**Background**

A builder of welding cells supplies small and mid-sized fabrication shops that make frames, racks and machine parts in mild steel. It needs its own hollow-wrist arc welding robot: a six-axis arm on a floor stand, with the torch cable led through the wrist so that it cannot catch on the work. Its customers have fitters but no robot specialists.

**Goals**

- Carry 6 kg, torch included, with its centre of mass 100 mm ahead of the mounting face and 50 mm off its axis.
- Reach 1,450 mm from the stand's axis to the wrist centre.
- Weld with the torch pointing down on work 0.7 to 1.1 m above the floor, as near as 600 mm to the stand's axis.
- Swing at least 150° each way and tilt the torch at least 90° each way.
- Turn at 150°/s or more in the three main axes and 260°/s in the wrist.
- Repeat within ±0.1 mm at the torch.
- Carry a wire feeder of up to 15 kg and a 270 mm wire spool of up to 20 kg.

**Constraints**

- 400 arms a year. Works cost up to €7,000 with the stand, without cabinet, feeder or torch.
- At most 320 kg with stand, torch, feeder and spool. Floor fixings within a 650 mm square.
- Supply: 380 V three-phase, 3.7 kVA, through a separate cabinet.
- The bought torch has a 55 mm locating recess, six M4 screws on a 63 mm circle, a slot for a 4 mm pin on the same circle and a 20 mm cable, which must not bend tighter than 50 mm radius at its centre line.
- Spatter, fume and grinding dust must not reach drives or wiring.
- ISO 10218-1 applies. The three main axes must end on mechanical stops.
- Any motor must come off with hand tools while the arm stands in its cell.

## Design

**What hangs on the shoulder**

I start with the arm stretched level. The shoulder stands 160 mm ahead of the waist axis, the lower arm is 610 mm, and the wrist centre lies 670 mm ahead of the elbow and 130 mm above it. That gives 160 + 610 + √(670² + 130²) = 1,452 mm.

The payload's centre is then about 1.49 m from the shoulder: 6 × 9.81 × 1.49 = 88 N m. A full feeder behind the elbow adds 15 × 9.81 × 0.50 = 74 N m. The arm itself adds about 290 N m by my estimate of its weights, so J2 holds some 450 N m.

The pedestal is 600 mm high, which puts the shoulder at 1,020 mm. With the torch pointing down, the wrist centre works between about 1,000 and 1,400 mm. At 600 mm out and 1,000 mm up it is only 440 mm from the shoulder, which takes J3 to 62° downward. I give J3 ±80°.

That travel settles the layout. A parallel link would let the elbow motor and its reducer sit at the shoulder and take about 50 N m off J2. At 80°, though, its lever falls to cos 80° = 0.17 of the crank. With a 100 mm crank, 167 N m would pull 9.6 kN through the link. I put motor and reducer on the elbow axis and accept their weight.

**Main joints**

J1, J2 and J3 have cycloidal reducers whose own bearings carry the next link.

- **J2:** a 1.5 kW motor of 4.8 N m and a ratio of 121 give 581 N m before losses. The reducer, rated at 412 N m with a peak of 1,029, is the limit. The waist's reducer size would cover 450 N m, but it is 222 mm across instead of 190 and weighs 12.3 kg instead of 9.3. I drew the smaller one, which falls short: J2 must take a reducer of the waist's size, rated at 500 N m or more because the arm's weight is an estimate, but with the ratio of 121, wider seats in turret and lower arm, and the hood's corner and J2's pin holes moved clear of it. The waist's own hollow one, at 32.5:1, would make only 4.8 × 32.5 = 156 N m of the motor's torque.
- **J3:** payload, forearm and wrist ask about 100 N m of 167.
- **J1:** a 23:84 gear pair ahead of a hollow reducer makes 119:1. With about 50 kg m² swinging (estimated), the 1,225 N m peak gives 24 rad/s².

The waist is hollow because cables led round the outside would have to wrap through the whole swing. Eight cables and hoses rise through a steel guard tube with a 43 mm plastic mouth at each end. The sum of their squared diameters is 815 against 43² = 1,849, so they fill 44% of the way and have room to twist. Their twist per metre has yet to be worked out against what they are rated for.

**A wrist with a cable through it**

The torch cable has a 25 mm way through the J4 drive and the flange. For J4 I use a hollow strain wave unit, 115 mm across and 2 kg. The elbow's cycloidal size is 145 mm across, weighs nearly 5 kg and has no cable way. A 400 W motor beside the tube drives the unit by a 36:60 belt. With the torch turned sideways it needs about 13 N m of its 39.

Driving J5 and J6 from behind the elbow would need two more tubes inside that unit's 29 mm bore, where the cable's liner already measures 28. So both 100 W motors lie across the root of the fork, under the torch cable, each with a belt in one prong. J5 has a flat strain wave unit of 17 N m. The payload asks 6 × 9.81 × 0.206 = 12 N m, and the wrist's own weight a little over 1.

J6 cannot have the hollow unit, because 115 mm does not pass the 102 mm gap between the prongs. I use a belt 16:60, a bevel pair 18:27 and a spur pair 17:68 round the cable, together 22.5:1. That gives 6 N m where 2.9 is needed. Gears bring backlash, and the repeatability target leaves little room for it. The small spur gear therefore runs in an eccentric sleeve that is turned until the play is gone, and shims set the bevel pair.

The fork's crotch is rounded to 40 mm, so a 20 mm cable lying on it bends at 50 mm on its centre line. A sintered nylon duct with an O-ring and a foam seal shuts the neck and the motor room against the weld.

**Iron below, aluminium above**

At 400 a year, tools for die casting would weigh on the cost, and milling these hollow shapes from solid would waste most of the metal. The large links are sand castings, machined at their seats and openings.

Base, turret and lower arm are ductile iron. The lower arm is a closed box, about 107 × 79 mm at mid-height with 9 to 10 mm walls. J2's peak stresses it there to 1,029,000 / 89,000 = 12 MPa. Elbow, forearm and wrist body are A356: each kilogram saved in the fork spares J2 about 11 N m and helps the mass limit.

The pedestal is a 219 × 8 tube welded between laser-cut plates. An overturning moment of 2.5 kN m, more than twice J2's peak, stresses it to 2,500,000 / 270,000 = 9 MPa, so stiffness governs it. Covers and brackets are laser-cut steel, except the aluminium fork covers. J1 and J2 share one motor type, J5 and J6 another, which also keeps spares few.

**Leading the cables**

The upper harness runs inside the lower arm to a junction box on the elbow, and the gas hose beside it to the feeder. The 16 mm welding cable is clipped outside. Both need loops at the joints, and the widest stands out about 150 mm from the arm's outer face. The two wrist motor leads lie in a two-turn coil round the J4 shaft and take up its ±150° as a clock spring does. The feeder is live with the wire, so it stands on an acetal plate with insulating bushes.

**Building and servicing it**

The pedestal is welded, then its top is machined. Turret, J1 reducer and base are joined on the bench and bolted down. J2's drive and the lower arm follow, then the elbow, complete with its J3 and J4 drives. The forearm screws to the J4 shaft.

Once the J5 reducer is in, the empty wrist body goes between the prongs, while a straight driver still reaches its screws through the opposite ear. Gears, flange, wrist motors and belts come after it, and the torch, feeder, spool and harness last. Each motor draws out of its joint with its gear or pulley. The link must be propped first, because the brake leaves with the motor. A prop rated for the stretched arm must come with each robot, not be left to the fitter.

**Against the brief**

- **Reach:** met, 1,452 mm.
- **Payload:** met at J3 and in the wrist axes; not shown at J2, where even the 2.7 kg feeder leaves only 5% on estimated weights. The larger reducer is needed for this too.
- **15 kg feeder:** missed for a continuous hold at full stretch, about 450 N m against 412. With a 2.7 kg feeder it is about 390. J2's larger reducer is to end this.
- **20 kg spool:** met, with about 50 MPa, against a bending fatigue limit of about 180 for S235, in its 8 mm bracket while the waist accelerates at 24 rad/s². The controller must keep to that limit with the arm folded too.
- **Working zone:** met, J3 at 62° of 80°, or about 70° where the torch's bent neck puts the wrist centre 80 mm further in.
- **Swing and tilt:** met, ±170° at J1; 130° up and 105° down at J5.
- **Speeds:** met, 174°/s at the slowest main axis and 294°/s in the wrist. J4's motor turns fastest, at 4,083 rpm of 5,000.
- **Repeatability:** to be tested. I expect about 4 arcmin of lost motion at J6. J1's counts for more, 0.42 mm at full reach for each arcminute, and is to be worked out.
- **Mass:** estimated at 285 kg, and about 310 kg with the heaviest feeder and spool, or 313 with J2's larger reducer, which leaves 7 kg for the iron of its wider seats, the longer buffers and the sleeves; to be weighed.
- **Floor fixings:** met, a 560 mm plate.
- **Supply:** to be tested. The motors add up to 4.6 kW, so they cannot all run at full power together. The controller must hold their sum, with losses, within 3.7 kVA.
- **Torch interface:** met, with a 55 mm spigot, and six M4 threads and a 4 mm pin on a 63 mm circle. The cable has only 2.5 mm round it.
- **Cable radius:** 50 mm on the crotch, which is just the limit, so its cast radius must not fall below 40 mm; the free bow is to be tested at both ends of J5.
- **Sealing:** missed for the cable loops at shoulder and elbow and the leads to the J1 to J4 motors, which run in the open and rely on their sheaths; to be tested for the drives, neck and fork. Those loops and leads need closed spatter-proof sleeves, to be tested for stiffness.
- **Stops:** missed for the buffers' stroke. J1, J2 and J3 end on polyurethane buffers. J1 at full speed brings about 240 J, so the buffers and conformity with the standard are to be tested. J1's can give 6 mm at most, which means 240 / 0.006 = 40,000 N at 154 mm radius, five times J1's peak torque. To stay within the peak, even at a steady force, it would have to give 240 / 1,225 = 0.2 rad, or 30 mm. All three need a longer stroke, to be worked out; J1 has 20° of swing to spare for it, but J3 only 8° upward, since at 72° the reach is down to 1,450 mm. J4 to J6 have only the controller's limits. The standard's risk assessment and stopping distances are still to be worked out.
- **Motor removal:** missed until there is a prop. Hand tools are enough for the motors, but a dead motor can leave the arm at any height and slope. The prop has to be worked out for that, and load-tested; under the elbow of the stretched arm it carries 450 / 0.61 = 740 N.
- **Cost:** not costed; quotes for 400 a year must show the €7,000 before release. Sand castings, laser-cut sheet, bought reducers and shared motor types serve it.

The elbow's plate, where it runs into the tube, is the weak spot of the structure. I estimate 48 MPa at J1's peak against a fatigue limit of 55 to 60, so it goes on the test rig first. A full-speed stop on the present buffers would bring five times that, above A356's yield, so none may be tried before they are changed. The controller must also stop J3 at 45° upward when J2 leans back more than 55°, or the feeder meets the spool bracket.

I have yet to bring J2's reducer, the buffers, the prop and the sleeves into the model below. All four hold up its release.

design.py (build123d, millimetres) builds the pieces and their assembly, and ends with product, the parts list, where each made piece names the folder of its shop programs. Its other words: bodies: what moves as one, the first standing still; joins: how the copies of a body hold; joints: a tree, each at 0 in the pose drawn; couples: gears, screws, belts and cables; cables: drawn only; order: each copy with the way it comes from, and how far; show: about six seconds of the product at work; stands: false if it is held, hung or bolted down; mounted: what a wall, door or bench holds; carries: the load of its use; yearly: how many are made in a year; spec: the ratings, loads, sizes and flows of such a product; drives: what moves each axis; tools: tool points with their payload; tolerances: datums, sizes and fits that matter, by piece. Part 1 of 6:

FILE: design.py
"""Six-axis hollow-wrist arc welding robot, 6 kg at 1450 mm, on its pedestal.

Each link is drawn in its own frame with the arm upright: X forward, Y to the robot's left, Z up.
"""

import math
from bisect import bisect
from collections import namedtuple
from functools import cache
from itertools import accumulate

from build123d import *


# Holes and bores are named once; the pieces, the screws and the machine programs all use them.
# A spot is (y, z) for an axis along X, (x, z) along Y, (x, y) along Z; way is +1 or -1, into the metal.
Holes = namedtuple("Holes", "kind axis spots face way size depth sink pitch", defaults=(0, 0))
Bore = namedtuple("Bore", "axis at face way steps")  # steps: (diameter, floor, is a seat)
Belt = namedtuple("Belt", "teeth small large width")
PITCH = {3: 0.5, 4: 0.7, 5: 0.8, 6: 1, 8: 1.25, 10: 1.5, 12: 1.75, 16: 2}
CLEARANCE = {3: 3.4, 4: 4.5, 5: 5.5, 6: 6.6, 8: 9, 10: 11, 12: 13.5, 16: 18}
COUNTERBORE = {3: 6.5, 4: 8, 5: 9.5, 6: 11, 8: 15, 10: 18, 16: 34}
CAP_HEAD = {3: 5.5, 4: 7, 5: 8.5, 6: 10, 8: 13, 10: 16, 12: 18, 16: 24}
LEAD_IN = 0.5
DRAFT = 1.2
STOCK = 2.5  # on cast faces that are machined
SPIGOT_PLAY = 0.04  # off the diameter of a spigot
NOTCH_WIDTH, NOTCH_DEPTH = 6, 3  # at its zero, each axis has two notches in line for a key, or two reamed holes for a pin
BACKLASH, J6_BACKLASH, BEVEL_BACKLASH = 0.04, 0.02, 0.01  # of the module, off each tooth; J6's eccentric and shims then take most of it up
PRESS, SMALL_PRESS = 0.02, 0.005  # on the shaft under a ball bearing (m5, k5); its outer ring slides into an H7 bore


def circle_of(pcd, count, start=0, centre=(0, 0)):
    return at_angles(pcd, [start + 360 * k / count for k in range(count)], centre)


def at_angles(pcd, angles, centre=(0, 0)):
    return [(centre[0] + pcd / 2 * math.cos(math.radians(a)), centre[1] + pcd / 2 * math.sin(math.radians(a))) for a in angles]


def grid_of(across, up, centre=(0, 0)):
    return [(centre[0] + i * across / 2, centre[1] + j * up / 2) for i, j in ((1, 1), (-1, 1), (-1, -1), (1, -1))]


def rounded_box(u0, u1, v0, v1, r):
    """An outline is a list of circles (u, v, r), anticlockwise, that a string is drawn round; a negative r is a hollow."""
    return [(u0 + r, v0 + r, r), (u1 - r, v0 + r, r), (u1 - r, v1 - r, r), (u0 + r, v1 - r, r)]


def grown(circles, by):
    return [(u, v, r + by) for u, v, r in circles]


def shifted(circles, spot):
    return [(u + spot[0], v + spot[1], r) for u, v, r in circles]


def notch(u0, u1):
    """A zero mark along the spot's first direction."""
    return [(u0 + NOTCH_WIDTH / 2, 0, NOTCH_WIDTH / 2), (u1 - NOTCH_WIDTH / 2, 0, NOTCH_WIDTH / 2)]


def clear_for(taps, grip, sink=0):
    """The clearance holes of a piece that is screwed on over tapped ones."""
    return Holes("clear", taps.axis, taps.spots, taps.face - taps.way * grip, taps.way, taps.size, grip, sink)


def belt_span(belt):
    """Centre distance of the two pulleys in an endless toothed belt."""
    free = BELT_PITCH * (belt.teeth - (belt.small + belt.large) / 2)
    return (free + math.sqrt(free**2 - 8 * (BELT_PITCH * (belt.large - belt.small) / math.tau) ** 2)) / 4


# ---------------------------------------------------------------- axes
PEDESTAL_HEIGHT = 600
SHOULDER_X, SHOULDER_Z = 160, 420
LOWER_ARM = 610
ELBOW_RISE = 130
FOREARM = 670
FLANGE_X = 100
POSE = {"J1": -15, "J2": 46, "J3": -13, "J4": 60, "J5": -33, "J6": 0}  # from upright; J2, J3 and J5 count downward
TRAVEL = {"J1": (-170, 170), "J2": (-72, 155), "J3": (-80, 80), "J4": (-150, 150), "J5": (-130, 105), "J6": (-220, 220)}
# Stop screws end J1, J2 and J3 just beyond their travel; J4, J5 and J6 have only the controller's limits, which also keep the links off each other and the floor.
# With J2 more than 55 back, the controller holds J3 above -45, which keeps the feeder 30 off the spool bracket.
CENTRE = (0, 0)
SHOULDER = (SHOULDER_X, SHOULDER_Z)
ELBOW = (0, LOWER_ARM)
ROLL = (0, ELBOW_RISE)
WRIST = (FOREARM, 0)

Servo = namedtuple("Servo", "flange plate pcd screw pilot pilot_length stator brake length cap rotor shaft shaft_length key sockets")
SERVO_130 = Servo(130, 12, 145, 8, 110, 5, 106, 140, 170, 84, 66, 22, 55, 6, [(85, 32, 87), (155, 22, 62)])  # J1, J2; a socket: place, diameter, reach
SERVO_80 = Servo(80, 8, 90, 6, 70, 3, 92, 118, 142, 70, 44, 19, 35, 6, [(78, 20, 54), (130, 16, 48)])  # J3
SERVO_60 = Servo(60, 7, 70, 5, 50, 3, 72, 100, 120, 54, 31, 14, 30, 0, [(60, 14, 38), (110, 12, 35)])  # J4
SERVO_40 = Servo(40, 5, 46, 4, 30, 2.5, 58, 84, 102, 38, 19, 8, 26, 0, [(96, 9, 23)])  # J5, J6
Cycloid = namedtuple("Cycloid", "flange thick pilot pilot_length body carrier out case_pcd case_count case_screw out_pcd out_angles bore face_ring")
RV_50C = Cycloid(222, 22, 182, 16, 36, 150, 42, 204, 8, 10, 118, [a + b for a in (90, 210, 330) for b in (-22, 0, 22)], 57, 66)
RV_40E = Cycloid(190, 22, 160, 12, 40, 135, 52, 175, 16, 8, 104, [a + b for a in (90, 210, 330) for b in (-22, 0, 22)], 37, 54)
RV_20E = Cycloid(145, 20, 124, 12, 38, 105, 48, 133, 16, 6, 78, [a + b for a in (30, 150, 270) for b in (-15, 15)], 32, 42)
CYCLOID_RATIOS = {"J1": 32.54, "J2": 121, "J3": 81}
KEY_SIZE, KEY_LENGTH, KEY_SEAT, KEY_WAY, KEY_END = 6, 25, 3.5, 2.8, 2  # DIN 6885 A 6 x 6: depth in the shaft and in the hub
INPUT_GEAR_END, END_WASHER, BONDED_SEAL = 15, (28, 3), (6.7, 11, 1)  # beyond the motor's shaft
O_RING_CORD, O_RING_GROOVE, O_RING_AT = 2, (2.7, 1.6), 6  # groove: width, depth
J4_UNIT_D, J4_UNIT_FLANGE, J4_UNIT_PCD, J4_UNIT_BODY, J4_UNIT_DEPTH, J4_UNIT_OUT = 115, 9, 102, 90, 27.5, 21  # hollow strain wave unit 25
J4_UNIT_BORE, J4_UNIT_SHAFT, J4_UNIT_OUT_D, J4_UNIT_OUT_PCD, J4_UNIT_IN, J4_UNIT_IN_D, J4_UNIT_IN_PCD = 29, 35, 76, 57, 33.5, 42, 35.5
J5_UNIT_D, J5_UNIT_CASE, J5_UNIT_LENGTH, J5_UNIT_PCD, J5_UNIT_OUT_D, J5_UNIT_OUT_PCD = 70, 27, 30, 61, 44, 25  # flat strain wave unit 20
STRAIN_WAVE_RATIO = 50
BELT_PITCH, BELT_LAND, BELT_BACK, BELT_TOOTH = 3, 0.38, 0.8, 1.1  # HTD 3M, from the pitch line
PULLEY_RIM, PULLEY_HUB, PULLEY_SHAFT, SHAFT_FLAT = 1.5, 7, 8, 0.5
HUB_WALL, HUB_SLIT, HUB_SCREW, HUB_GRIP = 7, 0.8, 3, 3.5  # of a clamp hub; grip: from the slit's middle to the screw's head
Key = namedtuple("Key", "size length seat way")  # DIN 6885: depth in the shaft and in the hub
PULLEY_KEY, BEVEL_KEY = Key(3, 8, 1.8, 1.4), Key(2, 10, 1.2, 1)
Ring = namedtuple("Ring", "bore outside width")  # bearings and lip seals
BEARING_6812, BEARING_6816, BEARING_6811, BEARING_J6 = Ring(60, 78, 10), Ring(80, 100, 10), Ring(55, 72, 9), Ring(50, 66, 8)
BEARING_3000, BEARING_6800, BEARING_698 = Ring(10, 26, 12), Ring(10, 19, 5), Ring(8, 19, 6)
SEAL_J1, SEAL_J2, SEAL_J3, SEAL_J4, SEAL_J6, SEAL_TUBE = Ring(50, 72, 8), Ring(35, 52, 7), Ring(30, 47, 7), Ring(80, 100, 10), Ring(55, 68, 8), Ring(32, 40, 7)
BUFFER_D, BUFFER_LENGTH, BUFFER_GRIP, BUFFER_SCREW = 36, 18, 2, 16  # a polyurethane ring round the head of the stop screw, on a steel washer
BUFFER_BOSS, OVERRUN, PIN_PAD = BUFFER_D + 2, 1.2, 16  # overrun: degrees from the end of the travel to the stop
CLIP_BORE, CLIP_REACH, CLIP_RISE, CLIP_FOOT = 16, 17, 10.3, 1.6  # P-clip: from its screw and from its seat to the cable
SLEEVE_GRIP = 0.4  # on the diameter of a rubber sleeve in its hole
WELD_CABLE, TORCH_CABLE, WRIST_LEAD = 16, 20, 7.5  # diameters

# ---------------------------------------------------------------- pedestal
PLATE, TOP_PLATE = 20, 24
FOOT_SIDE, FOOT_BOLTS, FOOT_CORNER = 320, 260, 25
COLUMN_D, COLUMN_WALL = 219, 8  # GB/T 8162 tube
FLOOR_PLATE, FLOOR_BOLTS, ANCHOR_HOLE, VENT_HOLE = 560, 480, 22, 100
GUSSET_THICK, GUSSET_HEIGHT, GUSSET_REACH, GUSSET_NOSE = 10, 450, 150, 15
PEDESTAL_TAPS = Holes("tapped", "Z", grid_of(FOOT_BOLTS, FOOT_BOLTS), 0, -1, 16, TOP_PLATE)
PEDESTAL_DOWELS = Holes("dowel", "Z", [(50, 145), (-50, -145)], 0, -1, 12, 16)

# ---------------------------------------------------------------- base and connector box
FOOT_THICK = 24
BASE_WASHER = (17, 30, 3)
BASE_D, BASE_TOP, BASE_WALL = 258, 138, 14
DECK_Z = (80, 94)
J1_SEAT_Z, J1_BOSS_D = 100, 166
NECK_X, NECK_HALF, NECK_TOP = -175, 110, 124
ENTRY_Z, ENTRY_FRAME, ENTRY_SCREWS = 54, (120, 58, 17), (103, 35)  # split cable entry frame, size 16B
ENTRY_WAYS = [(-8, 47, 9), (-8, 63, 6), (8, 47, 9), (8, 63, 6), (-30, 48, 15), (-30, 64, 8), (30, 48, WELD_CABLE), (30, 64, 6)]  # place and diameter of each cable
BASE_WINDOW = rounded_box(-43, 43, ENTRY_Z - 18, ENTRY_Z + 18, 8.5)
J1_STOP_RADIUS, J1_STOP_HALF, J1_STOP_TOP, BUTTRESS = 154, 7.5, 141, (20, 122)  # buttress: half width, top
J1_STOP_ROOT = 122  # the tooth begins outside the turret's drum
J1_NOTCH = notch(142, 168)  # in the stop and in the turret's skirt
GUARD_BORE, GUARD_COLLAR, GUARD_Z = 46, 55, (76, 210)
# A plastic bell mouth at each end keeps the cables off the tube; the upper one turns with them and the turret.
BELL_BORE, BELL_D, BELL_FLANGE, BELL_RADII, BELL_GRIP, BELL_PRESS = 43, 56, (62, 2), (4, 5.5), 14, 0.1  # radii: lower, upper
BOX_HALF, BOX_Z, BOX_END, BOX_SHEET, BOX_EAR = 86, (2, 126), -335, 4, 109
BOX_EAR_Z, BOX_GAP, PANEL_PLAY = (24, 110), 0.3, 0.5
HAN_SPOTS, HAN_WINDOW, HAN_SCREWS, HAN_PLATE = [(-29, 36), (-29, 99)], (65, 35), (83, 32), (93, 43, 5)  # size 10B housings
HAN_LEVERS, HAN_PIVOT, HAN_PEG, HAN_GRIP = (57, 3), (22, 16), (24, 36), (49, 38)  # width over the two levers, and a cheek's thickness; places along and above the plate
HAN_CATCH = (5, 0.5)  # a peg's diameter, and how far it stands in the cheek
CODING_PINS = (28.5, 13.5, 4)  # place and diameter
WELD_SOCKET, GAS_SOCKET = ((60, 48), 24), ((60, 98), 14)  # place, hole
BOARD_AT, BOARD_SIZE, BOARD_HOLES, BOARD_THICK, BOARD_RISE = (-238, 40), (70, 40), (62, 32), 1.6, 5
BATTERY_AT, BATTERY_SIZE = (-240, -40), (58, 33, 17)
BASE_BOLT_HOLES = Holes("clear", "Z", PEDESTAL_TAPS.spots, FOOT_THICK, -1, 16, FOOT_THICK, 2)
BASE_DOWELS = Holes("reamed", "Z", PEDESTAL_DOWELS.spots, 0, 1, 12, FOOT_THICK)
DOWEL_TRAVEL, DOWEL_PLAY = 0.5, 0.02  # one dowel places the base; the other only clocks it, in a slot that points at the first
DOWEL_SLOT = [(x * k, y * k, (BASE_DOWELS.size + DOWEL_PLAY) / 2) for x, y in BASE_DOWELS.spots[1:] for end in (-1, 1) for k in [1 + end * DOWEL_TRAVEL / math.hypot(x, y)]]
J1_OUT_HOLES = Holes("clear", "Z", at_angles(RV_50C.out_pcd, RV_50C.out_angles), DECK_Z[0], 1, 10, J1_SEAT_Z - DECK_Z[0], 2)
J1_OUT_SEAT = Bore("Z", CENTRE, J1_SEAT_Z + 3, -1, [(RV_50C.carrier, J1_SEAT_Z, True), (64, J1_SEAT_Z - 3, False)])
# Old grease leaves the waist under the reducer, by a way drilled through the deck.
GREASE_WAY_Z, GREASE_RISER_Y = 89, -29.5
J1_OUTLET = Holes("blind", "Y", [(0, GREASE_WAY_Z)], -BASE_D / 2 - 1.5, 1, 10, 11, 0, 1)
GREASE_WAYS = [Holes("way", "Y", J1_OUTLET.spots, J1_OUTLET.face, 1, 9, GREASE_RISER_Y - J1_OUTLET.face - 1.5), Holes("way", "Z", [(0, GREASE_RISER_Y)], J1_SEAT_Z - 3, -1, 5, J1_SEAT_Z - 3 - GREASE_WAY_Z)]
GUARD_SEAT = Bore("Z", CENTRE, DECK_Z[0], 1, [(GUARD_COLLAR + 5, DECK_Z[0] + 2, False), (SEAL_J1.bore, J1_SEAT_Z + 1, True)])
BASE_DRAINS = Holes("plain", "Z", circle_of(198, 4, 45), DECK_Z[1], -1, 6.5, DECK_Z[1] - DECK_Z[0])
BOX_TAPS = Holes("blind", "X", grid_of(200, 30, (0, 52)), NECK_X, 1, 5, 10)
ENTRY_TAPS = Holes("tapped", "X", grid_of(*ENTRY_SCREWS, (0, ENTRY_Z)), NECK_X, 1, 5, BASE_WALL + 1)
BASE_EARTH_TAP = Holes("tapped", "X", [(0, 98)], NECK_X, 1, 4, BASE_WALL + 1)
TRAY_TAPS = [Holes("tapped", "Y", [(x, BOX_Z[0] + 15) for x in (-306, -202)], side * (BOX_HALF - BOX_SHEET), -side, 4, BOX_SHEET) for side in (1, -1)]
HAN_TAPS = Holes("tapped", "X", [p for spot in HAN_SPOTS for p in grid_of(*HAN_SCREWS, spot)], BOX_END, 1, 4, BOX_SHEET)
BOARD_TAPS = Holes("tapped", "Z", grid_of(*BOARD_HOLES, BOARD_AT), BOX_Z[0] + BOX_SHEET, -1, 3, BOX_SHEET)
BATTERY_TAPS = Holes("tapped", "Z", [(BATTERY_AT[0] + x, BATTERY_AT[1]) for x in (-38, 38)], BOX_Z[0] + BOX_SHEET, -1, 3, BOX_SHEET)
EARTH_TAP = Holes("tapped", "Z", [(-290, 0)], BOX_Z[0] + BOX_SHEET, -1, 4, BOX_SHEET)

# ---------------------------------------------------------------- turret
J1_CASE_Z = J1_SEAT_Z + RV_50C.out
SKIRT_Z, TABLE_Z, ROOF_Z, TURRET_WALL = 145, 212, 200, 10
TABLE = [(0, 0, 160), (-125, 112, 25), (-192, 55, 24), (-120, 0, 100), (-190, -75, 24), (-132, -122, 25)]
DRUM_D, GEAR_ROOM_D, HUB_D, HUB_TOP = 234, 177, 98, 218
J1_MODULE, J1_PINION_TEETH, J1_WHEEL_TEETH, J1_MESH_Z = 2, 23, 84, (172, 186)
J1_MOTOR, J1_MOTOR_Z = (-J1_MODULE * (J1_PINION_TEETH + J1_WHEEL_TEETH) / 2, 0), 225
PINION_ROOM_D, PINION_ROOM_Z, PINION_HUB, PINION_FACE = 62, 157, 38, 19
J1_BEARING_Z, J1_SEAL_Z = 190, 203
BELL_Z, UPPER_BELL_Z = J1_SEAL_Z + SEAL_J1.width, HUB_TOP + 2
TOWER_Y, TOWER_RIM, J2_MOTOR_Y = (-16, 55), 9, 18
TOWER = [(*SHOULDER, 103), (40, 205, 14), (100, 205, 14)]
LIFTING_LUG, LIFTING_LUG_Y = rounded_box(138, 180, 512, 545, 8), (-10, 36)
HOOD_Y, HOOD_TOP = -146, 324
HOOD = [(-134, 214, 12), (92, 214, 12), (128, 300, 14), (-62, HOOD_TOP - 14, 14)]
HOOD_RIM = [(-118, 232, 8), (98, 232, 8), (126, 299, 12), (-61, HOOD_TOP - 15, 12)]
HOOD_OPENING = [(-92, 246, 8), (86, 246, 8), (106, 290, 8), (-54, 298, 8)]
MOTOR_BAY = rounded_box(-260, -38, -72, 100, 8)
SADDLE_X, SADDLE_Y = (-38, 36), 128
J2_STOP_RADIUS, STOP_LUG, STOP_LUG_Y, STOP_ROOT = 145, 15, (-30, 16), (88, 26)  # the lugs' root: from the axis, and to each side
J2_STOP_ANGLES = [end + way * (OVERRUN + math.degrees(math.asin((STOP_LUG + BUFFER_D / 2) / J2_STOP_RADIUS))) for end, way in zip(TRAVEL["J2"], (-1, 1))]  # from upright
COVER_THICK, HOOD_CABLE, HOOD_CABLE_HOLE = 3, (-50, 268), 40
J1_MOTOR_FACE = rounded_box(J1_MOTOR[0] - 84, J1_MOTOR[0] + 66.5, -68, 84, 11)
SPOOL_FACE = rounded_box(SADDLE_X[0] - 12, SADDLE_X[1] + 12, 62, SADDLE_Y + 12, 11)
J1_CASE_TAPS = Holes("blind", "Z", circle_of(RV_50C.case_pcd, RV_50C.case_count, 180 / RV_50C.case_count), J1_CASE_Z, 1, 10, 20)
J1_STOP_TAP = Holes("blind", "Z", [(-J1_STOP_RADIUS, 0)], SKIRT_Z, 1, BUFFER_SCREW, 26)
J1_CASE_SEAT = Bore("Z", CENTRE, J1_CASE_Z, 1, [(RV_50C.pilot, J1_CASE_Z + 19, True)])
J1_HUB_SEATS = Bore("Z", CENTRE, J1_BEARING_Z, 1, [(BEARING_6812.outside, J1_BEARING_Z + BEARING_6812.width, True), (SEAL_J1.outside, BELL_Z, True), (BELL_FLANGE[0] + 1, BELL_Z + BELL_FLANGE[1], False), (BELL_D, UPPER_BELL_Z + 1, True)])
J1_MOTOR_SEAT = Bore("Z", J1_MOTOR, J1_MOTOR_Z, -1, [(SERVO_130.pilot, J1_MOTOR_Z - SERVO_130.pilot_length - O_RING_GROOVE[1], True), (56, ROOF_Z - 1, False)])
J1_MOTOR_TAPS = Holes("blind", "Z", circle_of(SERVO_130.pcd, 4, 45, J1_MOTOR), J1_MOTOR_Z, -1, 8, 15)
J1_GREASE = Holes("tapped", "Z", [(48, 62)], ROOF_Z, 1, 10, 14, 0, 1)  # fresh grease goes in here, with the outlet open
SPOOL_TAPS = Holes("tapped", "Z", grid_of(32, 18, (0, 103)), HOOD_TOP, -1, 6, 11)
J2_CASE_SEAT = Bore("Y", SHOULDER, TOWER_Y[0], 1, [(RV_40E.pilot, TOWER_Y[0] + 13, True)])
J2_CASE_TAPS = Holes("blind", "Y", circle_of(RV_40E.case_pcd, RV_40E.case_count, 180 / RV_40E.case_count, SHOULDER), TOWER_Y[0], 1, 8, 15)
J2_MOTOR_SEAT = Bore("Y", SHOULDER, J2_MOTOR_Y, -1, [(SERVO_130.pilot, J2_MOTOR_Y - 6, True), (SEAL_J2.outside, J2_MOTOR_Y - 15, True), (42, TOWER_Y[0] + 13, False)])
J2_MOTOR_TAPS = Holes("blind", "Y", circle_of(SERVO_130.pcd, 4, 45, SHOULDER), J2_MOTOR_Y, -1, 8, 12)
J2_OUTLET = Holes("tapped", "Y", [(SHOULDER_X, SHOULDER_Z + 72)], J2_MOTOR_Y, -1, 10, J2_MOTOR_Y - J2_CASE_SEAT.steps[0][1], 0, 1)  # old grease leaves here
HOOD_TAPS = Holes("blind", "Y", [(-110, 233), (-5, 231), (96, 232), (126, 301), (35, 309), (-62, 312)], HOOD_Y, 1, 5, 9)
HOOD_CLIP_HOLES = Holes("clear", "Y", [(36, 260), (52, 292)], HOOD_Y - COVER_THICK, 1, 5, COVER_THICK)  # welding cable, harness
HOOD_SPACER, HOOD_CLIP_TILT = Ring(5.3, 10, 25), 20  # the clips stand off the cover, and the cables leave them rising toward the shoulder
HOOD_CLIP_SEATS = clear_for(HOOD_CLIP_HOLES, HOOD_SPACER.width)
LUG_TOP = 542
LIFTING_TAP = Holes("blind", "Z", [(159, 10)], LUG_TOP, -1, 12, 24)  # for an eye bolt DIN 580 M12, whose shank is 20.5 long
J2_PIN, J3_PIN, J4_PIN = (12, 110), (-32, -78), (0, -60)  # each from its axis
TOWER_PIN_HOLE = Holes("reamed", "Y", [(SHOULDER_X + J2_PIN[0], SHOULDER_Z + J2_PIN[1])], LIFTING_LUG_Y[0], 1, 6, LIFTING_LUG_Y[1] - LIFTING_LUG_Y[0])
LEAD_HOLE = Holes("plain", "Y", [(0, 258)], SADDLE_Y, -1, 25, TURRET_WALL)

# ---------------------------------------------------------------- wire spool
SPOOL_AT, SPOOL_D, SPOOL_WIDTH, SPOOL_HUB, SPOOL_COVER_D = (-165, 465), 270, 100, 50, 286
SPOOL_SHEET, SPOOL_FOLD, SPOOL_Y, SPOOL_FOOT = 8, 20, 68, (-30, 30, 125)  # foot: from x, to x, out to y
SPOOL_GAP, GUIDE_X, GUIDE_Z, GUIDE_HALF = 14, -365, 508, 18  # the tab that holds the wire guide, in line with the spool's middle
WIRE_GUIDE_AT = (SPOOL_Y + SPOOL_SHEET + SPOOL_GAP + SPOOL_WIDTH / 2, GUIDE_Z)
GUIDE_TAB = [(WIRE_GUIDE_AT[0] + GUIDE_HALF, GUIDE_Z + side * GUIDE_HALF, 6) for side in (-1, 1)]
SPOOL_ARM = [(30, 400, 30), (-100, 505, 40), (-320, 542, 25), *[(GUIDE_X + SPOOL_FOLD, z, 0) for _, z, _ in GUIDE_TAB[::-1]], (-210, 418, 60), (-30, 372, -15)]  # corners
GUIDE_HOLE = Holes("plain", "X", [WIRE_GUIDE_AT], GUIDE_X, 1, GAS_SOCKET[1] + PANEL_PLAY, SPOOL_SHEET)
SPOOL_HOLES = Holes("clear", "Y", circle_of(44, 3, 90, SPOOL_AT), SPOOL_Y, 1, 6, SPOOL_SHEET)

# ---------------------------------------------------------------- lower arm
J2_OUT_Y, J3_OUT_Y = TOWER_Y[0] - RV_40E.out, -RV_20E.out
ARM_PARTING, ARM_WALL, HUB_FLOOR, ARM_FULLNESS = -78, 9, 16, 8
SHOULDER_HUB, ELBOW_HUB = 79, 67
ARM_ROWS = [  # height, back, front, outer face, inner face
    (-SHOULDER_HUB, -SHOULDER_HUB, SHOULDER_HUB, -115, -64),
    (22, -SHOULDER_HUB, 76, -115, -64),
    (84, -79, 54, -115, -61),
    (135, -84, 32, -114, -37),
    (200, -91, 18, -112, -32),
    (300, -96, 11, -110, -31),
    (400, -94, 10, -108, -34),
    (490, -84, 21, -107, -46),
    (555, -73, 47, -106, -48),
    (LOWER_ARM - 14, -68, 65, -106, -48),
    (LOWER_ARM + ELBOW_HUB, -ELBOW_HUB, ELBOW_HUB, -106, -48),
]
SHOULDER_RECESS = [(0, 0, 68), (34, 62, 12), (-52, 62, 12)]
ELBOW_RECESS = [(*ELBOW, 56), (-46, LOWER_ARM - 50, 12), (22, LOWER_ARM - 50, 12)]
ARM_SCOOP, SCOOP_AT, SCOOP_TILT = rounded_box(-30, 30, 0, 90, 20), (-37, -38, 405), 4  # a shallow hollow in the inner face, which runs out toward the elbow
J3_STOP_RADIUS, CLIP_Y = 95, -116
J2_OUT_SEAT = Bore("Y", CENTRE, J2_OUT_Y + 3, -1, [(RV_40E.carrier, J2_OUT_Y, True), (44, J2_OUT_Y - 3, False)])
J3_OUT_SEAT = Bore("Y", ELBOW, J3_OUT_Y + 3, -1, [(RV_20E.carrier, J3_OUT_Y, True), (36, J3_OUT_Y - 3, False)])
J2_OUT_HOLES = Holes("clear", "Y", at_angles(RV_40E.out_pcd, RV_40E.out_angles), J2_OUT_Y - HUB_FLOOR, 1, 10, HUB_FLOOR, 2)
J3_OUT_HOLES = Holes("clear", "Y", at_angles(RV_20E.out_pcd, RV_20E.out_angles, ELBOW), J3_OUT_Y - HUB_FLOOR, 1, 10, HUB_FLOOR, 2)
HUB_WEB_Y, HUB_WEB_TOP, HUB_POCKET = J2_OUT_HOLES.face - 6, 44, 12  # the hub's screws stand in three pockets of a web
HUB_POCKETS = [[*[(*spot, HUB_POCKET) for spot in J2_OUT_HOLES.spots[k : k + 3]], (*CENTRE, HUB_POCKET + 1 - RV_40E.out_pcd / 2)] for k in (0, 3, 6)]
J2_GREASE = Holes("tapped", "Y", [CENTRE], HUB_WEB_Y, 1, 10, J2_OUT_Y - 3 - HUB_WEB_Y, 0, 1)
J3_GREASE = Holes("tapped", "Y", [ELBOW], J3_OUT_Y - HUB_FLOOR, 1, 10, HUB_FLOOR - 3, 0, 1)
J2_STOP_TAP = Holes("tapped", "Y", [(0, J2_STOP_RADIUS)], -33, -1, BUFFER_SCREW, 25)
J3_STOP_TAP = Holes("tapped", "Y", [(0, LOWER_ARM - J3_STOP_RADIUS)], -22, -1, BUFFER_SCREW, 40)
ARM_PIN_HOLES = [Holes("reamed", "Y", [J2_PIN], J2_STOP_TAP.face, -1, 6, 36), Holes("reamed", "Y", [(J3_PIN[0], LOWER_ARM + J3_PIN[1])], J3_STOP_TAP.face, -1, 6, 44)]
ARM_BOSSES = [(tap, BUFFER_BOSS) for tap in (J2_STOP_TAP, J3_STOP_TAP)] + [(hole, PIN_PAD) for hole in ARM_PIN_HOLES]
CLIP_TAPS = Holes("blind", "Y", [(-34, 120), (-60, 305), (-54, 465)], CLIP_Y, 1, 5, 9)
HARNESS_TAPS = [Holes("blind", "Y", [spot], holes.face, 1, 5, 8) for spot, holes in (((-52, 63), J2_OUT_HOLES), ((-46, 560), J3_OUT_HOLES))]
ARM_FACES = [  # spot faces: place, diameter, level, open side
    (CENTRE, RV_40E.carrier + 16, J2_OUT_SEAT.face, 1),
    (ELBOW, RV_20E.carrier + 17, J3_OUT_SEAT.face, 1),
    *[(hole.spots[0], d + 3, hole.face, 1) for hole, d in ARM_BOSSES],
    *[(spot, 20, CLIP_Y, -1) for spot in CLIP_TAPS.spots],
]

# ---------------------------------------------------------------- elbow
J3_MOTOR_Y, SHELF_Z = 38, 74
J4_SEAT_X, SEAM_X, TUBE_D = 84, 205, (120, 112)  # the tube at the reducer and at the seam
ELBOW_HOLLOW = 12  # the plate runs into the tube's rear face on this radius, clear of the cut for the J4 reducer
ELBOW_PLATE = [(0, 0, 74), (162, 76, 6), (J4_SEAT_X + 6.3, 92, 6), (J4_SEAT_X + 0.3 - ELBOW_HOLLOW, 70, -ELBOW_HOLLOW), (22, 79, -10), (0, 72, 4.5), (-56, 70, 6.5)]
HAUNCH_Z, HAUNCH_RISE, HAUNCH_FILLET = (18, 80), (152, 184), 12  # thickens the plate's open side under the tube: its foot and top, and the diameters between which it rises
ELBOW_POCKET, ELBOW_POCKET_Y = [(93, 25, 6), (120, 53, 6), (98, 42, 15)], 18
J3_STOP_LUGS, J3_LUG_Y = [rounded_box(81, 108, 4, 28, 4), rounded_box(-108, -81, 4, 28, 4)], J3_STOP_TAP.face + 3
J3_STOP_ARM = [(-103, 23, 4), (-103, 9, 4), (-66, -16, 4), (-58, 46, 4)]
J3_PIN_EAR, J4_PIN_LUG = [(*J3_PIN, 9), (-12, -60, 9), (-44, -48, 9)], (J4_PIN[1] - 4.5, -52, 12)  # lug: from, to, length
J3_PIN_HOLE = Holes("reamed", "Y", [J3_PIN], 0, 1, 6, 14)
J4_PIN_HOLES = [Holes("reamed", "X", [(0, ELBOW_RISE + J4_PIN[1])], SEAM_X - 1, -1, 4, J4_PIN_LUG[2]), Holes("reamed", "X", [J4_PIN], SEAM_X + 2, 1, 4, J4_PIN_LUG[2])]
JUNCTION_PAD, JUNCTION_AT, JUNCTION_Y, JUNCTION_SIZE, JUNCTION_WALL, JUNCTION_LID = (128, 124), (142, 114), -63, (125, 80, 57), 3, 10
JUNCTION_SEAT = shifted(rounded_box(-36, 36, -28, 28, 6), JUNCTION_PAD)
JUNCTION_FACE = grown(JUNCTION_SEAT, 6)
LEAD_WINDOW = shifted(rounded_box(-28, 28, -15, 15, 9), JUNCTION_PAD)  # under the box: the wrist leads' coil is laid and looked over through it
SHELF_FACE = rounded_box(-72, 16, -12, 48, 11)
J4_BEARING_X = 182
J3_CASE_SEAT = Bore("Y", CENTRE, 0, 1, [(RV_20E.pilot, 14, True)])
J3_CASE_TAPS = Holes("blind", "Y", circle_of(RV_20E.case_pcd, RV_20E.case_count, 180 / RV_20E.case_count), 0, 1, 6, 12)
J3_MOTOR_SEAT = Bore("Y", CENTRE, J3_MOTOR_Y, -1, [(SERVO_80.pilot, J3_MOTOR_Y - 4, True), (SEAL_J3.outside, J3_MOTOR_Y - 14, True), (37, 13, False)])
J3_MOTOR_TAPS = Holes("blind", "Y", circle_of(SERVO_80.pcd, 4, 45), J3_MOTOR_Y, -1, 6, 14)
J3_OUTLET = Holes("tapped", "Y", [(0, 47)], J3_MOTOR_Y, -1, 10, J3_MOTOR_Y - J3_CASE_SEAT.steps[0][1], 0, 1)
J4_UNIT_SEAT = Bore("X", ROLL, J4_SEAT_X, 1, [(J4_UNIT_BODY, J4_SEAT_X + 14, False)])  # the unit has the lead-in
J4_UNIT_TAPS = Holes("blind", "X", circle_of(J4_UNIT_PCD, 12, 15, ROLL), J4_SEAT_X, 1, 4, 8.5)
J4_NECK_SEAT = Bore("X", ROLL, SEAM_X, -1, [(BEARING_6816.outside, J4_BEARING_X, True)])
SHELF_TAPS = Holes("blind", "Z", [(-52, 26), (-28, 26), (-4, 26)], SHELF_Z, -1, 6, 14)
JUNCTION_TAPS = Holes("blind", "Y", grid_of(58, 44, JUNCTION_PAD), JUNCTION_Y, 1, 4, 8.5)
JUNCTION_GROMMET = ((114, JUNCTION_PAD[1]), 20)  # in the box's floor: place, hole
MOTOR_LEAD_HOLE = Holes("plain", "Y", [ELBOW_POCKET[2][:2]], ELBOW_POCKET_Y, -1, LEAD_HOLE.size, ELBOW_POCKET_Y - J3_LUG_Y)  # for the J3 and J4 motors
LEAD_SLEEVE, WRIST_LEAD_SLEEVE, SLEEVE_FLARE = Ring(22, LEAD_HOLE.size, 10), Ring(WRIST_LEAD, 11, 32), (9.5, 6)  # flare: diameter, length

# ---------------------------------------------------------------- J4 drive
CASE_X, CASE_FLOOR_X, J4_MOTOR_X = (25, J4_SEAT_X - J4_UNIT_FLANGE), 50, 56
J4_BELT, J4_BELT_X = Belt(117, 36, 60, 15), 36
J4_MOTOR = (belt_span(J4_BELT), ELBOW_RISE)
J4_OUT_X, J4_IN_X = CASE_X[1] + J4_UNIT_OUT, CASE_X[1] - J4_UNIT_IN
CASE_BARREL = (0, ELBOW_RISE + 4, 60)
CASE = [CASE_BARREL, (130, ELBOW_RISE - 25, 12), (130, ELBOW_RISE + 25, 12)]
CASE_POCKET = [(*ROLL, 36), (130, ELBOW_RISE - 25, 6.5), (130, ELBOW_RISE + 25, 6.5)]
TENSION, J4_PLATE_THICK, J4_PLATE_HOLE, J4_PULLEY_WEB = 1.5, 5, 40, 6  # tension: how far a motor slides each way
CASE_SEAT = Bore("X", ROLL, CASE_X[1], -1, [(J4_UNIT_BODY, CASE_X[1] - J4_UNIT_DEPTH - 1, True)])
CASE_HOLES = Holes("clear", "X", J4_UNIT_TAPS.spots, CASE_X[0], 1, 4, CASE_X[1] - CASE_X[0], 26)
LID_Y, LID_GAP = 45, 0.3  # the belt has a lid of its own, which comes off beside the torch cable
CASE_COVER_TAPS = Holes("blind", "X", at_angles(104, (60, 150, 210, 300), ROLL), CASE_X[0], 1, 3, 7)
BELT_LID_TAPS = CASE_COVER_TAPS._replace(spots=[(60, 174), (60, 89), (106, 167.5), (106, 93.5)])
J4_MOTOR_TAPS = Holes("tapped", "X", circle_of(SERVO_60.pcd, 4, 45, J4_MOTOR), CASE_FLOOR_X, -1, 5, J4_PLATE_THICK)
J4_PULLEY_TAPS = Holes("blind", "X", circle_of(J4_UNIT_IN_PCD, 6, 0, ROLL), J4_IN_X, 1, 3, 4.5)
LINER_D, LINER_HOLE, LINER_BORE, LINER_FLANGE, LINER_THICK, LINER_END = 28, 28.5, 25, 52, 5, 104
LINER_TAPS = Holes("tapped", "X", circle_of(41, 4, 45, ROLL), CASE_X[0] - COVER_THICK, 1, 3, COVER_THICK)
SHAFT_D, SHAFT_BORE, SHAFT_END, SHAFT_FLANGE, SHAFT_COLLAR = 44, 36, 208, (66, 5), (86, 176)
SHAFT_SPIGOT = (40, 0.8)  # in the recess of the reducer's output
SHAFT_HOLES = Holes("clear", "X", circle_of(J4_UNIT_OUT_PCD, 12, 15), J4_OUT_X + SHAFT_FLANGE[1], -1, 4, SHAFT_FLANGE[1])
SHAFT_ACCESS = Holes("plain", "X", SHAFT_HOLES.spots[:8] + SHAFT_HOLES.spots[10:], SHAFT_END, -1, 8, SHAFT_END - SHAFT_COLLAR[1])
WRIST_LEAD_PCD, WRIST_LEAD_ANGLES = 56, (256, 284)  # the two lowest ways for the key are wider, and then take the wrist motors' leads, each gripped in a sleeve
WRIST_LEAD_SPOTS = at_angles(WRIST_LEAD_PCD, WRIST_LEAD_ANGLES)
WRIST_LEAD_HOLES = SHAFT_ACCESS._replace(spots=WRIST_LEAD_SPOTS, size=WRIST_LEAD_SLEEVE.outside)
COIL_DRUM_X, COIL_DRUM_WALL, COIL_DRUM_PLAY = (106, SHAFT_COLLAR[1] - 1), 1.8, 0.2  # two half shells between the shaft and the coil
COIL_RADIUS, COIL_PITCH, COIL_START, COIL_TURNS = 34, 15.5, 218, 2  # pitch: of the two leads side by side; start: degrees from the left, over the top
SHAFT_TAPS = Holes("blind", "X", circle_of(68, 6), SHAFT_END, -1, 6, 12)

# ---------------------------------------------------------------- wire feeder
BRACKET_SHEET, BRACKET_END, BRACKET_Y, GUARD_X, GUARD_Y, GUARD_TOP = 5, -172, (-26, 70), (60, 165), 141, 120
BRACKET_FRONT = [(BRACKET_END, BRACKET_Y[0], 6), (12, BRACKET_Y[0], 6), (12, 52, -6), (80, 52, 10), (92, 116, -8), (GUARD_X[1], 116, 4)]  # corners; open under the J4 motor's plugs
BRACKET_REAR = [(GUARD_X[0], 112, -8), (-45, BRACKET_Y[1], -20), (BRACKET_END, BRACKET_Y[1], 6)]
GUARD = [(GUARD_X[1], 96, 5), (GUARD_X[1] - 40, GUARD_TOP, 12), (GUARD_X[0] + 22, GUARD_TOP, 12), (GUARD_X[0], 96, 5)]
FEEDER_X, FEEDER_FOOT, FEEDER_ROLLS, FEEDER_MOTOR = (-184, -80), 11, [(-112, 114), (-156, 114)], (-140, 130)
INSULATOR, INSULATOR_THICK, BUSH_HOLE, BUSH_FLANGE = rounded_box(-176, -84, -30, 28, 6), 5, 9, (14, 2)  # the feeder is live with the wire
FEEDER_HOLES = Holes("plain", "Z", grid_of(54, 20, (-131, 2)), SHELF_Z, 1, BUSH_HOLE, BRACKET_SHEET)
INSULATOR_HOLES = Holes("clear", "Z", FEEDER_HOLES.spots, SHELF_Z + BRACKET_SHEET, 1, 6, INSULATOR_THICK)

# ---------------------------------------------------------------- forearm
NECK_ROWS = [(110, SEAM_X + 1), (108, 222), (98, 290, 300), (96, 388)]  # diameter, place, blend
NECK_FLANGE_X, MOUTH_X, CROTCH_X = 218, 388, 530
FORK_HALF, FORK_WALL, GAP_HALF, CHANNEL_HALF, CHANNEL_Z, CHANNEL_CORNER = 74, 7.5, 51, 40, -11, 6
CHANNEL_FLOOR, CROTCH_RADIUS = 5, 40  # over the rounded crotch the torch cable keeps a radius of three diameters at J5 = -130
FORK = [(364, -44, 12), (412, -12, 60), (478, 78, 150), (648, -144, -100), (*WRIST, 44), (588, 98, -80), (460, 193, -200), (364, -11, 12)]
NECK_FLARE, FORK_ROOT = [(94, 280), (97, 340, 40), (190, 366)], rounded_box(270, 380, -55.5, 0.5, 8)  # blends the neck into the fork's root
RIDGE_Y, RIDGE_RELIEF = 42, 126  # a ridge runs along the inside of each prong, up to the circle in which the wrist swings
RIDGE_ROWS = [(CROTCH_X - 2, -62, -46, -6), (630, -41, -27, 14)]  # place; heights of its lower foot, its crest and its upper foot
MOTOR_ROOM = [(366, -41, 8), (412, -12, 55.5), (490, -59, 8), (515, -56, 8), (489, -49, 33), (364, -22, 6)]
# A duct leads the torch cable from the J4 shaft to the neck's mouth, and shuts the neck and the motor room against the weld.
DUCT_X, DUCT_BORES, DUCT_RISE, DUCT_WALL = (198, 216, 370, 382), (28, 34), 14, 2.5  # its spigot's two ends, the cone's end and its mouth
DUCT_SOCKET = [(*CENTRE, CHANNEL_HALF), *[(side * (CHANNEL_HALF - CHANNEL_CORNER), CHANNEL_Z + CHANNEL_CORNER, CHANNEL_CORNER) for side in (-1, 1)]]
DUCT_PLATE, DUCT_FOAM, DUCT_GAP, DUCT_SQUEEZE, DUCT_POST, DUCT_PLAY, DUCT_RING_X = 4, 6, 1.5, 2.5, 8, 0.4, 203  # the plate stands off the socket by the gap, and the foam is larger by the squeeze
DUCT_TAPS = Holes("blind", "X", [(side * 27, 17) for side in (1, -1)], DUCT_X[2], -1, 4, 10)
POCKET_FLOORS = [(48, None), (58, 528), (63, 622)]  # floor, and where it begins
WRIST_MOTOR_SPOTS = at_angles(SERVO_40.pcd, (135, 315))
WRIST_MOTOR_Y, WRIST_MOTOR_Z, WRIST_BELT_Y, WRIST_PLATE_THICK = 46, -38, 68, 5
J5_BELT, J6_BELT = Belt(199, 20, 30, 6), Belt(170, 16, 60, 6)
J5_MOTOR, J6_MOTOR = [(FOREARM - math.sqrt(belt_span(belt) ** 2 - WRIST_MOTOR_Z**2), WRIST_MOTOR_Z) for belt in (J5_BELT, J6_BELT)]
BELT_ROOM = 2  # milled round the J6 belt, whose upper run passes close by the prong's cast wall
J6_BELT_WAY = [(*spot, BELT_PITCH * teeth / math.tau + BELT_BACK + BELT_ROOM) for spot, teeth in ((J6_MOTOR, J6_BELT.small), (WRIST, J6_BELT.large))]
J6_BELT_FLOOR = J6_BELT.width / 2 + BELT_ROOM - WRIST_BELT_Y
MOTOR_PLATE = [(-31, 4, 7), (-15, -15, 6), (32, -15, 6), (32, 15, 6), (-19, 15, 6)]
PLATE_SLOTS, MOTOR_WINDOW = [(-30, 4), (30, -12), (30, 12)], rounded_box(-24, 25, -21.5, 21.5, 4.5)
WRIST_PLUG = (19.5, 34, 14)  # from, to, side
CAP_WINDOWS = [[(x, z, 21.5), (x + way * 33, z, 10)] for way, (x, z) in ((-1, J5_MOTOR), (1, J6_MOTOR))]  # each motor's encoder and plug stand in the other prong
PLATE_SEAT = [(u + math.copysign(TENSION, u), v, r + 0.5) for u, v, r in MOTOR_PLATE]
J5_SEAT_Y, J5_WEB_Y, J5_BOSS = 56, 61, (82, 29)  # boss: diameter, inner face
NECK_SEAT = Bore("X", CENTRE, SEAM_X + 1, 1, [(BEARING_6816.bore, SHAFT_END, True), (54, NECK_FLANGE_X + 3, False)])
NECK_HOLES = clear_for(SHAFT_TAPS, NECK_FLANGE_X - SHAFT_END)
NECK_LEAD_SLOT = [(*spot, 5) for spot in WRIST_LEAD_SPOTS]
PLUG_HOLES, PLUG_SEAT = Holes("plain", "X", SHAFT_TAPS.spots[4:], 517, -1, 12, 7), 17
J5_UNIT_SEAT = Bore("Y", WRIST, J5_BOSS[1], 1, [(J5_UNIT_D, J5_SEAT_Y, True)])
J5_WEB_BORE = Bore("Y", WRIST, FORK_HALF, -1, [(70, J5_WEB_Y, False), (52, J5_SEAT_Y - 4, False)])
J5_UNIT_HOLES = Holes("clear", "Y", circle_of(J5_UNIT_PCD, 12, 15, WRIST), J5_WEB_Y, -1, 3, J5_WEB_Y - J5_SEAT_Y)
J6_PRONG_SEAT = Bore("Y", WRIST, -FORK_HALF, 1, [(73.5, -J5_WEB_Y, False), (BEARING_6811.outside, 1 - GAP_HALF, True)])
PASSING_FACE = 94  # the right prong and the wrist's ear are faced to this diameter, where they pass each other before the wrist goes onto its pilot
PLATE_TAPS = [Holes("tapped", "Y", [(x + u, z + v) for u, v in PLATE_SLOTS], side * WRIST_MOTOR_Y, -side, 4, WRIST_MOTOR_Y - CHANNEL_HALF) for side, (x, z) in ((1, J5_MOTOR), (-1, J6_MOTOR))]
COVER_SPOTS = [(362, -51.5), (412, -68.3), (493, -67.5), (576, -52), (650, -40.3), (709, 10), (655, 37.4), (560, 6.2), (460, -10.8), (362, -3)]
COVER_TAPS = [Holes("blind", "Y", COVER_SPOTS, side * FORK_HALF, -side, 3, 7) for side in (1, -1)]

# ---------------------------------------------------------------- wrist
RING_D, RING_X, EAR_RADIUS = 92, (46, 69), 30
J5_EAR_Y, J6_EAR_Y = (15, 28), (-48, -16)
# The wheel is cut last, in bar that is quenched and tempered to 320 HB, so that no quench pulls it out of round; at the rated torque its flanks bear 680 MPa of 880.
# The solid pinion, which turns four times as often, is hardened; its seats are then ground true to its pitch circle. The pair has 0.05 of backlash as cut.
J6_MODULE, J6_PINION_TEETH, J6_WHEEL_TEETH = 0.8, 17, 68
BEVEL_MODULE, BEVEL_TEETH, BEVEL_FACE, BEVEL_HUBS = 1, (18, 27), 5, (13, 15)
LAYSHAFT = (-J6_MODULE * (J6_PINION_TEETH + J6_WHEEL_TEETH) / 2, 0)
# The layshaft runs in an eccentric sleeve, which a pin through the grease hole turns until the spur pair has no play; a set screw locks it.
LAY_SLEEVE_D, LAY_SLEEVE_X, LAY_SLEEVE_BORE, ECCENTRIC, SLEEVE_PLAY = 23, (20, 54), 16, 0.5, 0.02
LOCK_X, LOCK_GROOVE, LOCK_BOSS = 40, (22, 7), (15, 21)  # groove: diameter, width; boss: diameter, top
LAY_BEARINGS_X = (LAY_SLEEVE_X[0], LAY_SLEEVE_X[1] - BEARING_6800.width)
LAY_TEETH_X, LAY_NOSE_X, LAY_SHOULDER, BEVEL_SCREW_X, BEVEL_KEY_X = (54.5, 65.5), 8, 11.4, 14.5, 14.2
RING_LOBE = (*LAYSHAFT, LAY_SLEEVE_D / 2 + 5)
RING = [(*CENTRE, RING_D / 2), RING_LOBE]
CLAMP_GAP, WHEEL_FACE, WHEEL_BOSS, WHEEL_SPIGOT, CLOSE_PLAY = 0.3, 10, 52, (32, 3), 0.02

TRUNNION_END, TRUNNION_COLLAR, TRUNNION_SPIGOT, TRUNNION_NOSE, TRUNNION_MOUTH, TRUNNION_THROAT = -62.5, 59, 4, (32, -67), (30, -49), 22  # nose and mouth: diameter, end
# Shims before and behind the input bearing set the bevel pinion's depth.
INPUT_BEARING_Y, SHIM, CIRCLIP_GROOVE, CIRCLIP_THICK = (-52 - BEARING_3000.width, -52), Ring(19, 26, 0.3), (27.2, 1.3), 1.2  # DIN 988, DIN 472
CIRCLIP_Y = INPUT_BEARING_Y[0] - SHIM.width
INPUT_END, INPUT_NOSE, INPUT_PIN_Y, INPUT_SCREW_Y, PULLEY_RECESS, PULLEY_BOSS = -72.5, (6, -43), -50, -70, (34, -67.5), 15  # nose and recess: diameter, end
BEVEL_PIN, PIN_WALL = (2, 12), 0.4  # ISO 8752
J6_WHEEL_X, J6_BEARING_X, J6_HOUSING_END, J6_SEAL_X, EAR_OPENING = 55, 71, 89, 81, 35
# The housing holds the whole bearing and lies on the body, metal to metal. A steel ring centres the two, and is ground to the length that nips the bearing.
SPIGOT_RING_X, SPIGOT_RING_BORE = RING_X[1] - 3, 60
J6_CORD, J6_GROOVE, J6_O_RING = 1.5, (2, 1.15), 76  # groove: width, depth
J6_GROOVE_X = (RING_X[1] - J6_GROOVE[1], RING_X[1])
J6_SEAL_PATH = [(*CENTRE, 36), (-37, 20.5, -6), (LAYSHAFT[0], -ECCENTRIC, 14), (-37, -20.5, -6)]  # round the chamber and the layshaft, inside the screws
FLANGE_D, FLANGE_THICK, FLANGE_SPIGOT, FLANGE_RECESS, FLANGE_BORE, TOOL_PCD = 70, 10, (55, 3), (45, 5), 28, 63
TORCH_SLEEVE = Ring(LINER_BORE, FLANGE_BORE, 50)  # lines wheel and flange
J5_OUT_Y = J5_SEAT_Y - J5_UNIT_LENGTH
J5_OUT_SEAT = Bore("Y", CENTRE, J5_EAR_Y[1], -1, [(J5_UNIT_OUT_D, J5_OUT_Y, True)])
J5_OUT_HOLES = Holes("clear", "Y", circle_of(J5_UNIT_OUT_PCD, 6), J5_EAR_Y[0], 1, 5, J5_OUT_Y - J5_EAR_Y[0], 5)
J5_DOWEL, J5_PIN = Holes("reamed", "Y", at_angles(30, [30]), J5_OUT_Y, -1, 4, J5_OUT_Y - J5_EAR_Y[0]), 16  # clocks the wrist on its reducer
EAR_BORE = Bore("Y", CENTRE, J6_EAR_Y[0], 1, [(EAR_OPENING, J6_EAR_Y[1] + 2, True)])
TRUNNION_TAPS = Holes("blind", "Y", circle_of(44, 4, 45), J6_EAR_Y[0], 1, 4, 11.5)
TRUNNION_HOLES = clear_for(TRUNNION_TAPS, J6_EAR_Y[0] - TRUNNION_END, 4.5)
J6_CHAMBER = Bore("X", CENTRE, RING_X[1], -1, [(BEARING_J6.outside, SPIGOT_RING_X, True), (59, 54, False), (SEAL_TUBE.outside, 47, True), (SEAL_TUBE.bore + 2, RING_X[0] - 4, False)])
LAY_BORE = Bore("X", (LAYSHAFT[0], -ECCENTRIC), RING_X[1], -1, [(LAY_SLEEVE_D, LAY_SLEEVE_X[0], True), (BEVEL_HUBS[1] + 3, 12, False)])
LOCK_TAP = Holes("tapped", "Z", [(LOCK_X, LAYSHAFT[0])], LOCK_BOSS[1], -1, 6, LOCK_BOSS[1] - 10)
J6_GREASE = Holes("tapped", "Z", LOCK_TAP.spots, -LOCK_BOSS[1], 1, 10, LOCK_TAP.depth, 0, 1)
J6_OUTLET = Holes("tapped", "Y", [(60, 0)], RING_D / 2, -1, 10, 17.5, 0, 1)
HOUSING_TAPS = Holes("blind", "X", circle_of(81, 6, 30), RING_X[1], -1, 4, 11)
HOUSING_HOLES = clear_for(HOUSING_TAPS, J6_HOUSING_END - RING_X[1], 4.5)
WHEEL_TAPS = Holes("blind", "X", circle_of(40, 6), J6_BEARING_X + CLAMP_GAP, 1, 3, 7)
WHEEL_HOLES = clear_for(WHEEL_TAPS, WHEEL_TAPS.face - J6_WHEEL_X, 6)
TOOL_TAPS = Holes("tapped", "X", circle_of(TOOL_PCD, 6, 30), FLANGE_X, -1, 4, FLANGE_THICK)
TOOL_DOWEL, TOOL_PIN = Holes("reamed", "X", [(-TOOL_PCD / 2, 0)], FLANGE_X, -1, 4, FLANGE_THICK), 12  # clocks the torch
J5_NOTCHES = [notch(FOREARM + 41.5, FOREARM + 54), notch(42, 53)]  # in the left prong's nose and in the ring
J6_NOTCHES = [notch(36, 50), notch(FLANGE_D / 2 - NOTCH_DEPTH, 44)]  # in the housing's face and in the flange's rim

# ---------------------------------------------------------------- torch
MOUNT_D, MOUNT_X, SENSOR_D, NECK_BEND_X, TORCH_BEND, TORCH_REACH, TORCH_TURN = 74, (112, 124, 168), 52, 205, 22, 92, 0
TORCH_HOLES = clear_for(TOOL_TAPS, MOUNT_X[0] - FLANGE_X, 4.5)
TORCH_PIN_SLOT = [(-TOOL_PCD / 2 + end, 0, (TOOL_DOWEL.size + 0.01) / 2) for end in (-0.5, 0.5)]  # radial: the pilot centres the torch, and the pin only clocks it


# ================================================================ sketching and features
WAYS = {"X": Vector(1, 0, 0), "Y": Vector(0, 1, 0), "Z": Vector(0, 0, 1)}


def point(axis, spot, h):
    u, v = spot
    return Vector(*{"X": (h, u, v), "Y": (u, h, v), "Z": (u, v, h)}[axis])


def stand(axis, spot, h, way=1, turn=0):
    """The place of a part whose own Z lies along the axis; its X is the spot's first direction."""
    return Plane(point(axis, spot, h), point(axis, (1, 0), 0), WAYS[axis] * way).location * Rot(0, 0, turn)


def slot(spot, width, play):
    return [(spot[0] - play, spot[1], width / 2), (spot[0] + play, spot[1], width / 2)]


def cornered(corners):
    """The outline of a polygon whose corners (u, v, r) are rounded."""
    circles = []
    for (u0, v0, _), (u, v, r), (u1, v1, _) in zip(corners[-1:] + corners[:-1], corners, corners[1:] + corners[:1]):
        a, b = Vector(u0 - u, v0 - v).normalized(), Vector(u1 - u, v1 - v).normalized()
        centre = Vector(u, v) + (a + b) * (abs(r) / a.cross(b).length)
        circles.append((centre.X, centre.Y, r))
    return circles


def wrapped(circles):
    """Where the string of an outline meets, tops and leaves each circle."""
    normals = []
    for (u0, v0, r0), (u1, v1, r1) in zip(circles, circles[1:] + circles[:1]):
        normals.append(math.atan2(v1 - v0, u1 - u0) - math.acos((r0 - r1) / math.hypot(u1 - u0, v1 - v0)))
    arcs = []
    for (u, v, r), a, b in zip(circles, normals[-1:] + normals[:-1], normals):
        sweep = (b - a) % math.tau if r >= 0 else -((a - b) % math.tau)
        arcs.append([(u + r * math.cos(t), v + r * math.sin(t)) for t in (a, a + sweep / 2, b)])
    return arcs


def outline(axis, circles, h):
    """The sketch of an outline, across the axis at h."""
    arcs = [[point(axis, p, h) for p in arc] for arc in wrapped(circles)]
    edges = []
    for arc, following, circle in zip(arcs, arcs[1:] + arcs[:1], circles):
        if circle[2]:
            edges.append(Edge.make_three_point_arc(*arc))
        edges.append(Edge.make_line(arc[2], following[0]))
    return Face(Wire(edges))


def prism(axis, circles, h0, h1):
    return Solid.extrude(outline(axis, circles, h0), WAYS[axis] * (h1 - h0))


def drafted(axis, circles, h0, h1, parting=0, edge=(0, 0), size_at=None, draft=DRAFT):
    """A cast block from h0 to h1 that narrows both ways from the parting; it has the outline's size at size_at, and rounded end edges."""
    size_at = min(max(parting, h0), h1) if size_at is None else size_at
    levels = [h0, parting, h1] if h0 < parting < h1 else [h0, h1]
    lean = math.tan(math.radians(draft))
    with BuildPart() as tapered:
        loft([outline(axis, grown(circles, lean * (abs(size_at - parting) - abs(h - parting))), h) for h in levels], ruled=True)
        for h, radius in zip((h0, h1), edge):
            if radius:
                fillet(tapered.edges().filter_by(lambda e: all(abs((e @ t).dot(WAYS[axis]) - h) < 1e-4 for t in (0, 0.5, 1))), radius)
    return tapered.part


def spun(axis, spot, profile, closed=False):
    """A profile of (diameter, h) or (diameter, h, corner radius), revolved about the axis; it runs to the axis unless it is closed."""
    corners = [(p[0] / 2, p[1]) for p in profile]
    if not closed:
        corners = [(0, corners[0][1])] * bool(corners[0][0]) + corners + [(0, corners[-1][1])] * bool(corners[-1][0])
    with BuildPart() as turned:
        with BuildSketch(Plane(point(axis, spot, 0), point(axis, (1, 0), 0), point(axis, (1, 0), 0).cross(WAYS[axis]))) as half:
            with BuildLine():
                Polyline(*corners, close=True)
            make_face()
            for d, h, radius in (p for p in profile if len(p) == 3):
                fillet(half.vertices().sort_by_distance((d / 2, h, 0))[0], radius)
        revolve(axis=Axis(point(axis, spot, 0), WAYS[axis]))
    return turned.part


def rod(axis, spot, d, h0, h1):
    return Solid.make_cylinder(d / 2, abs(h1 - h0), Plane(stand(axis, spot, min(h0, h1))))


def drill_depth(holes):
    """To the shoulder of the tap drill under a blind thread."""
    return holes.depth + 3 * (holes.pitch or PITCH[holes.size])
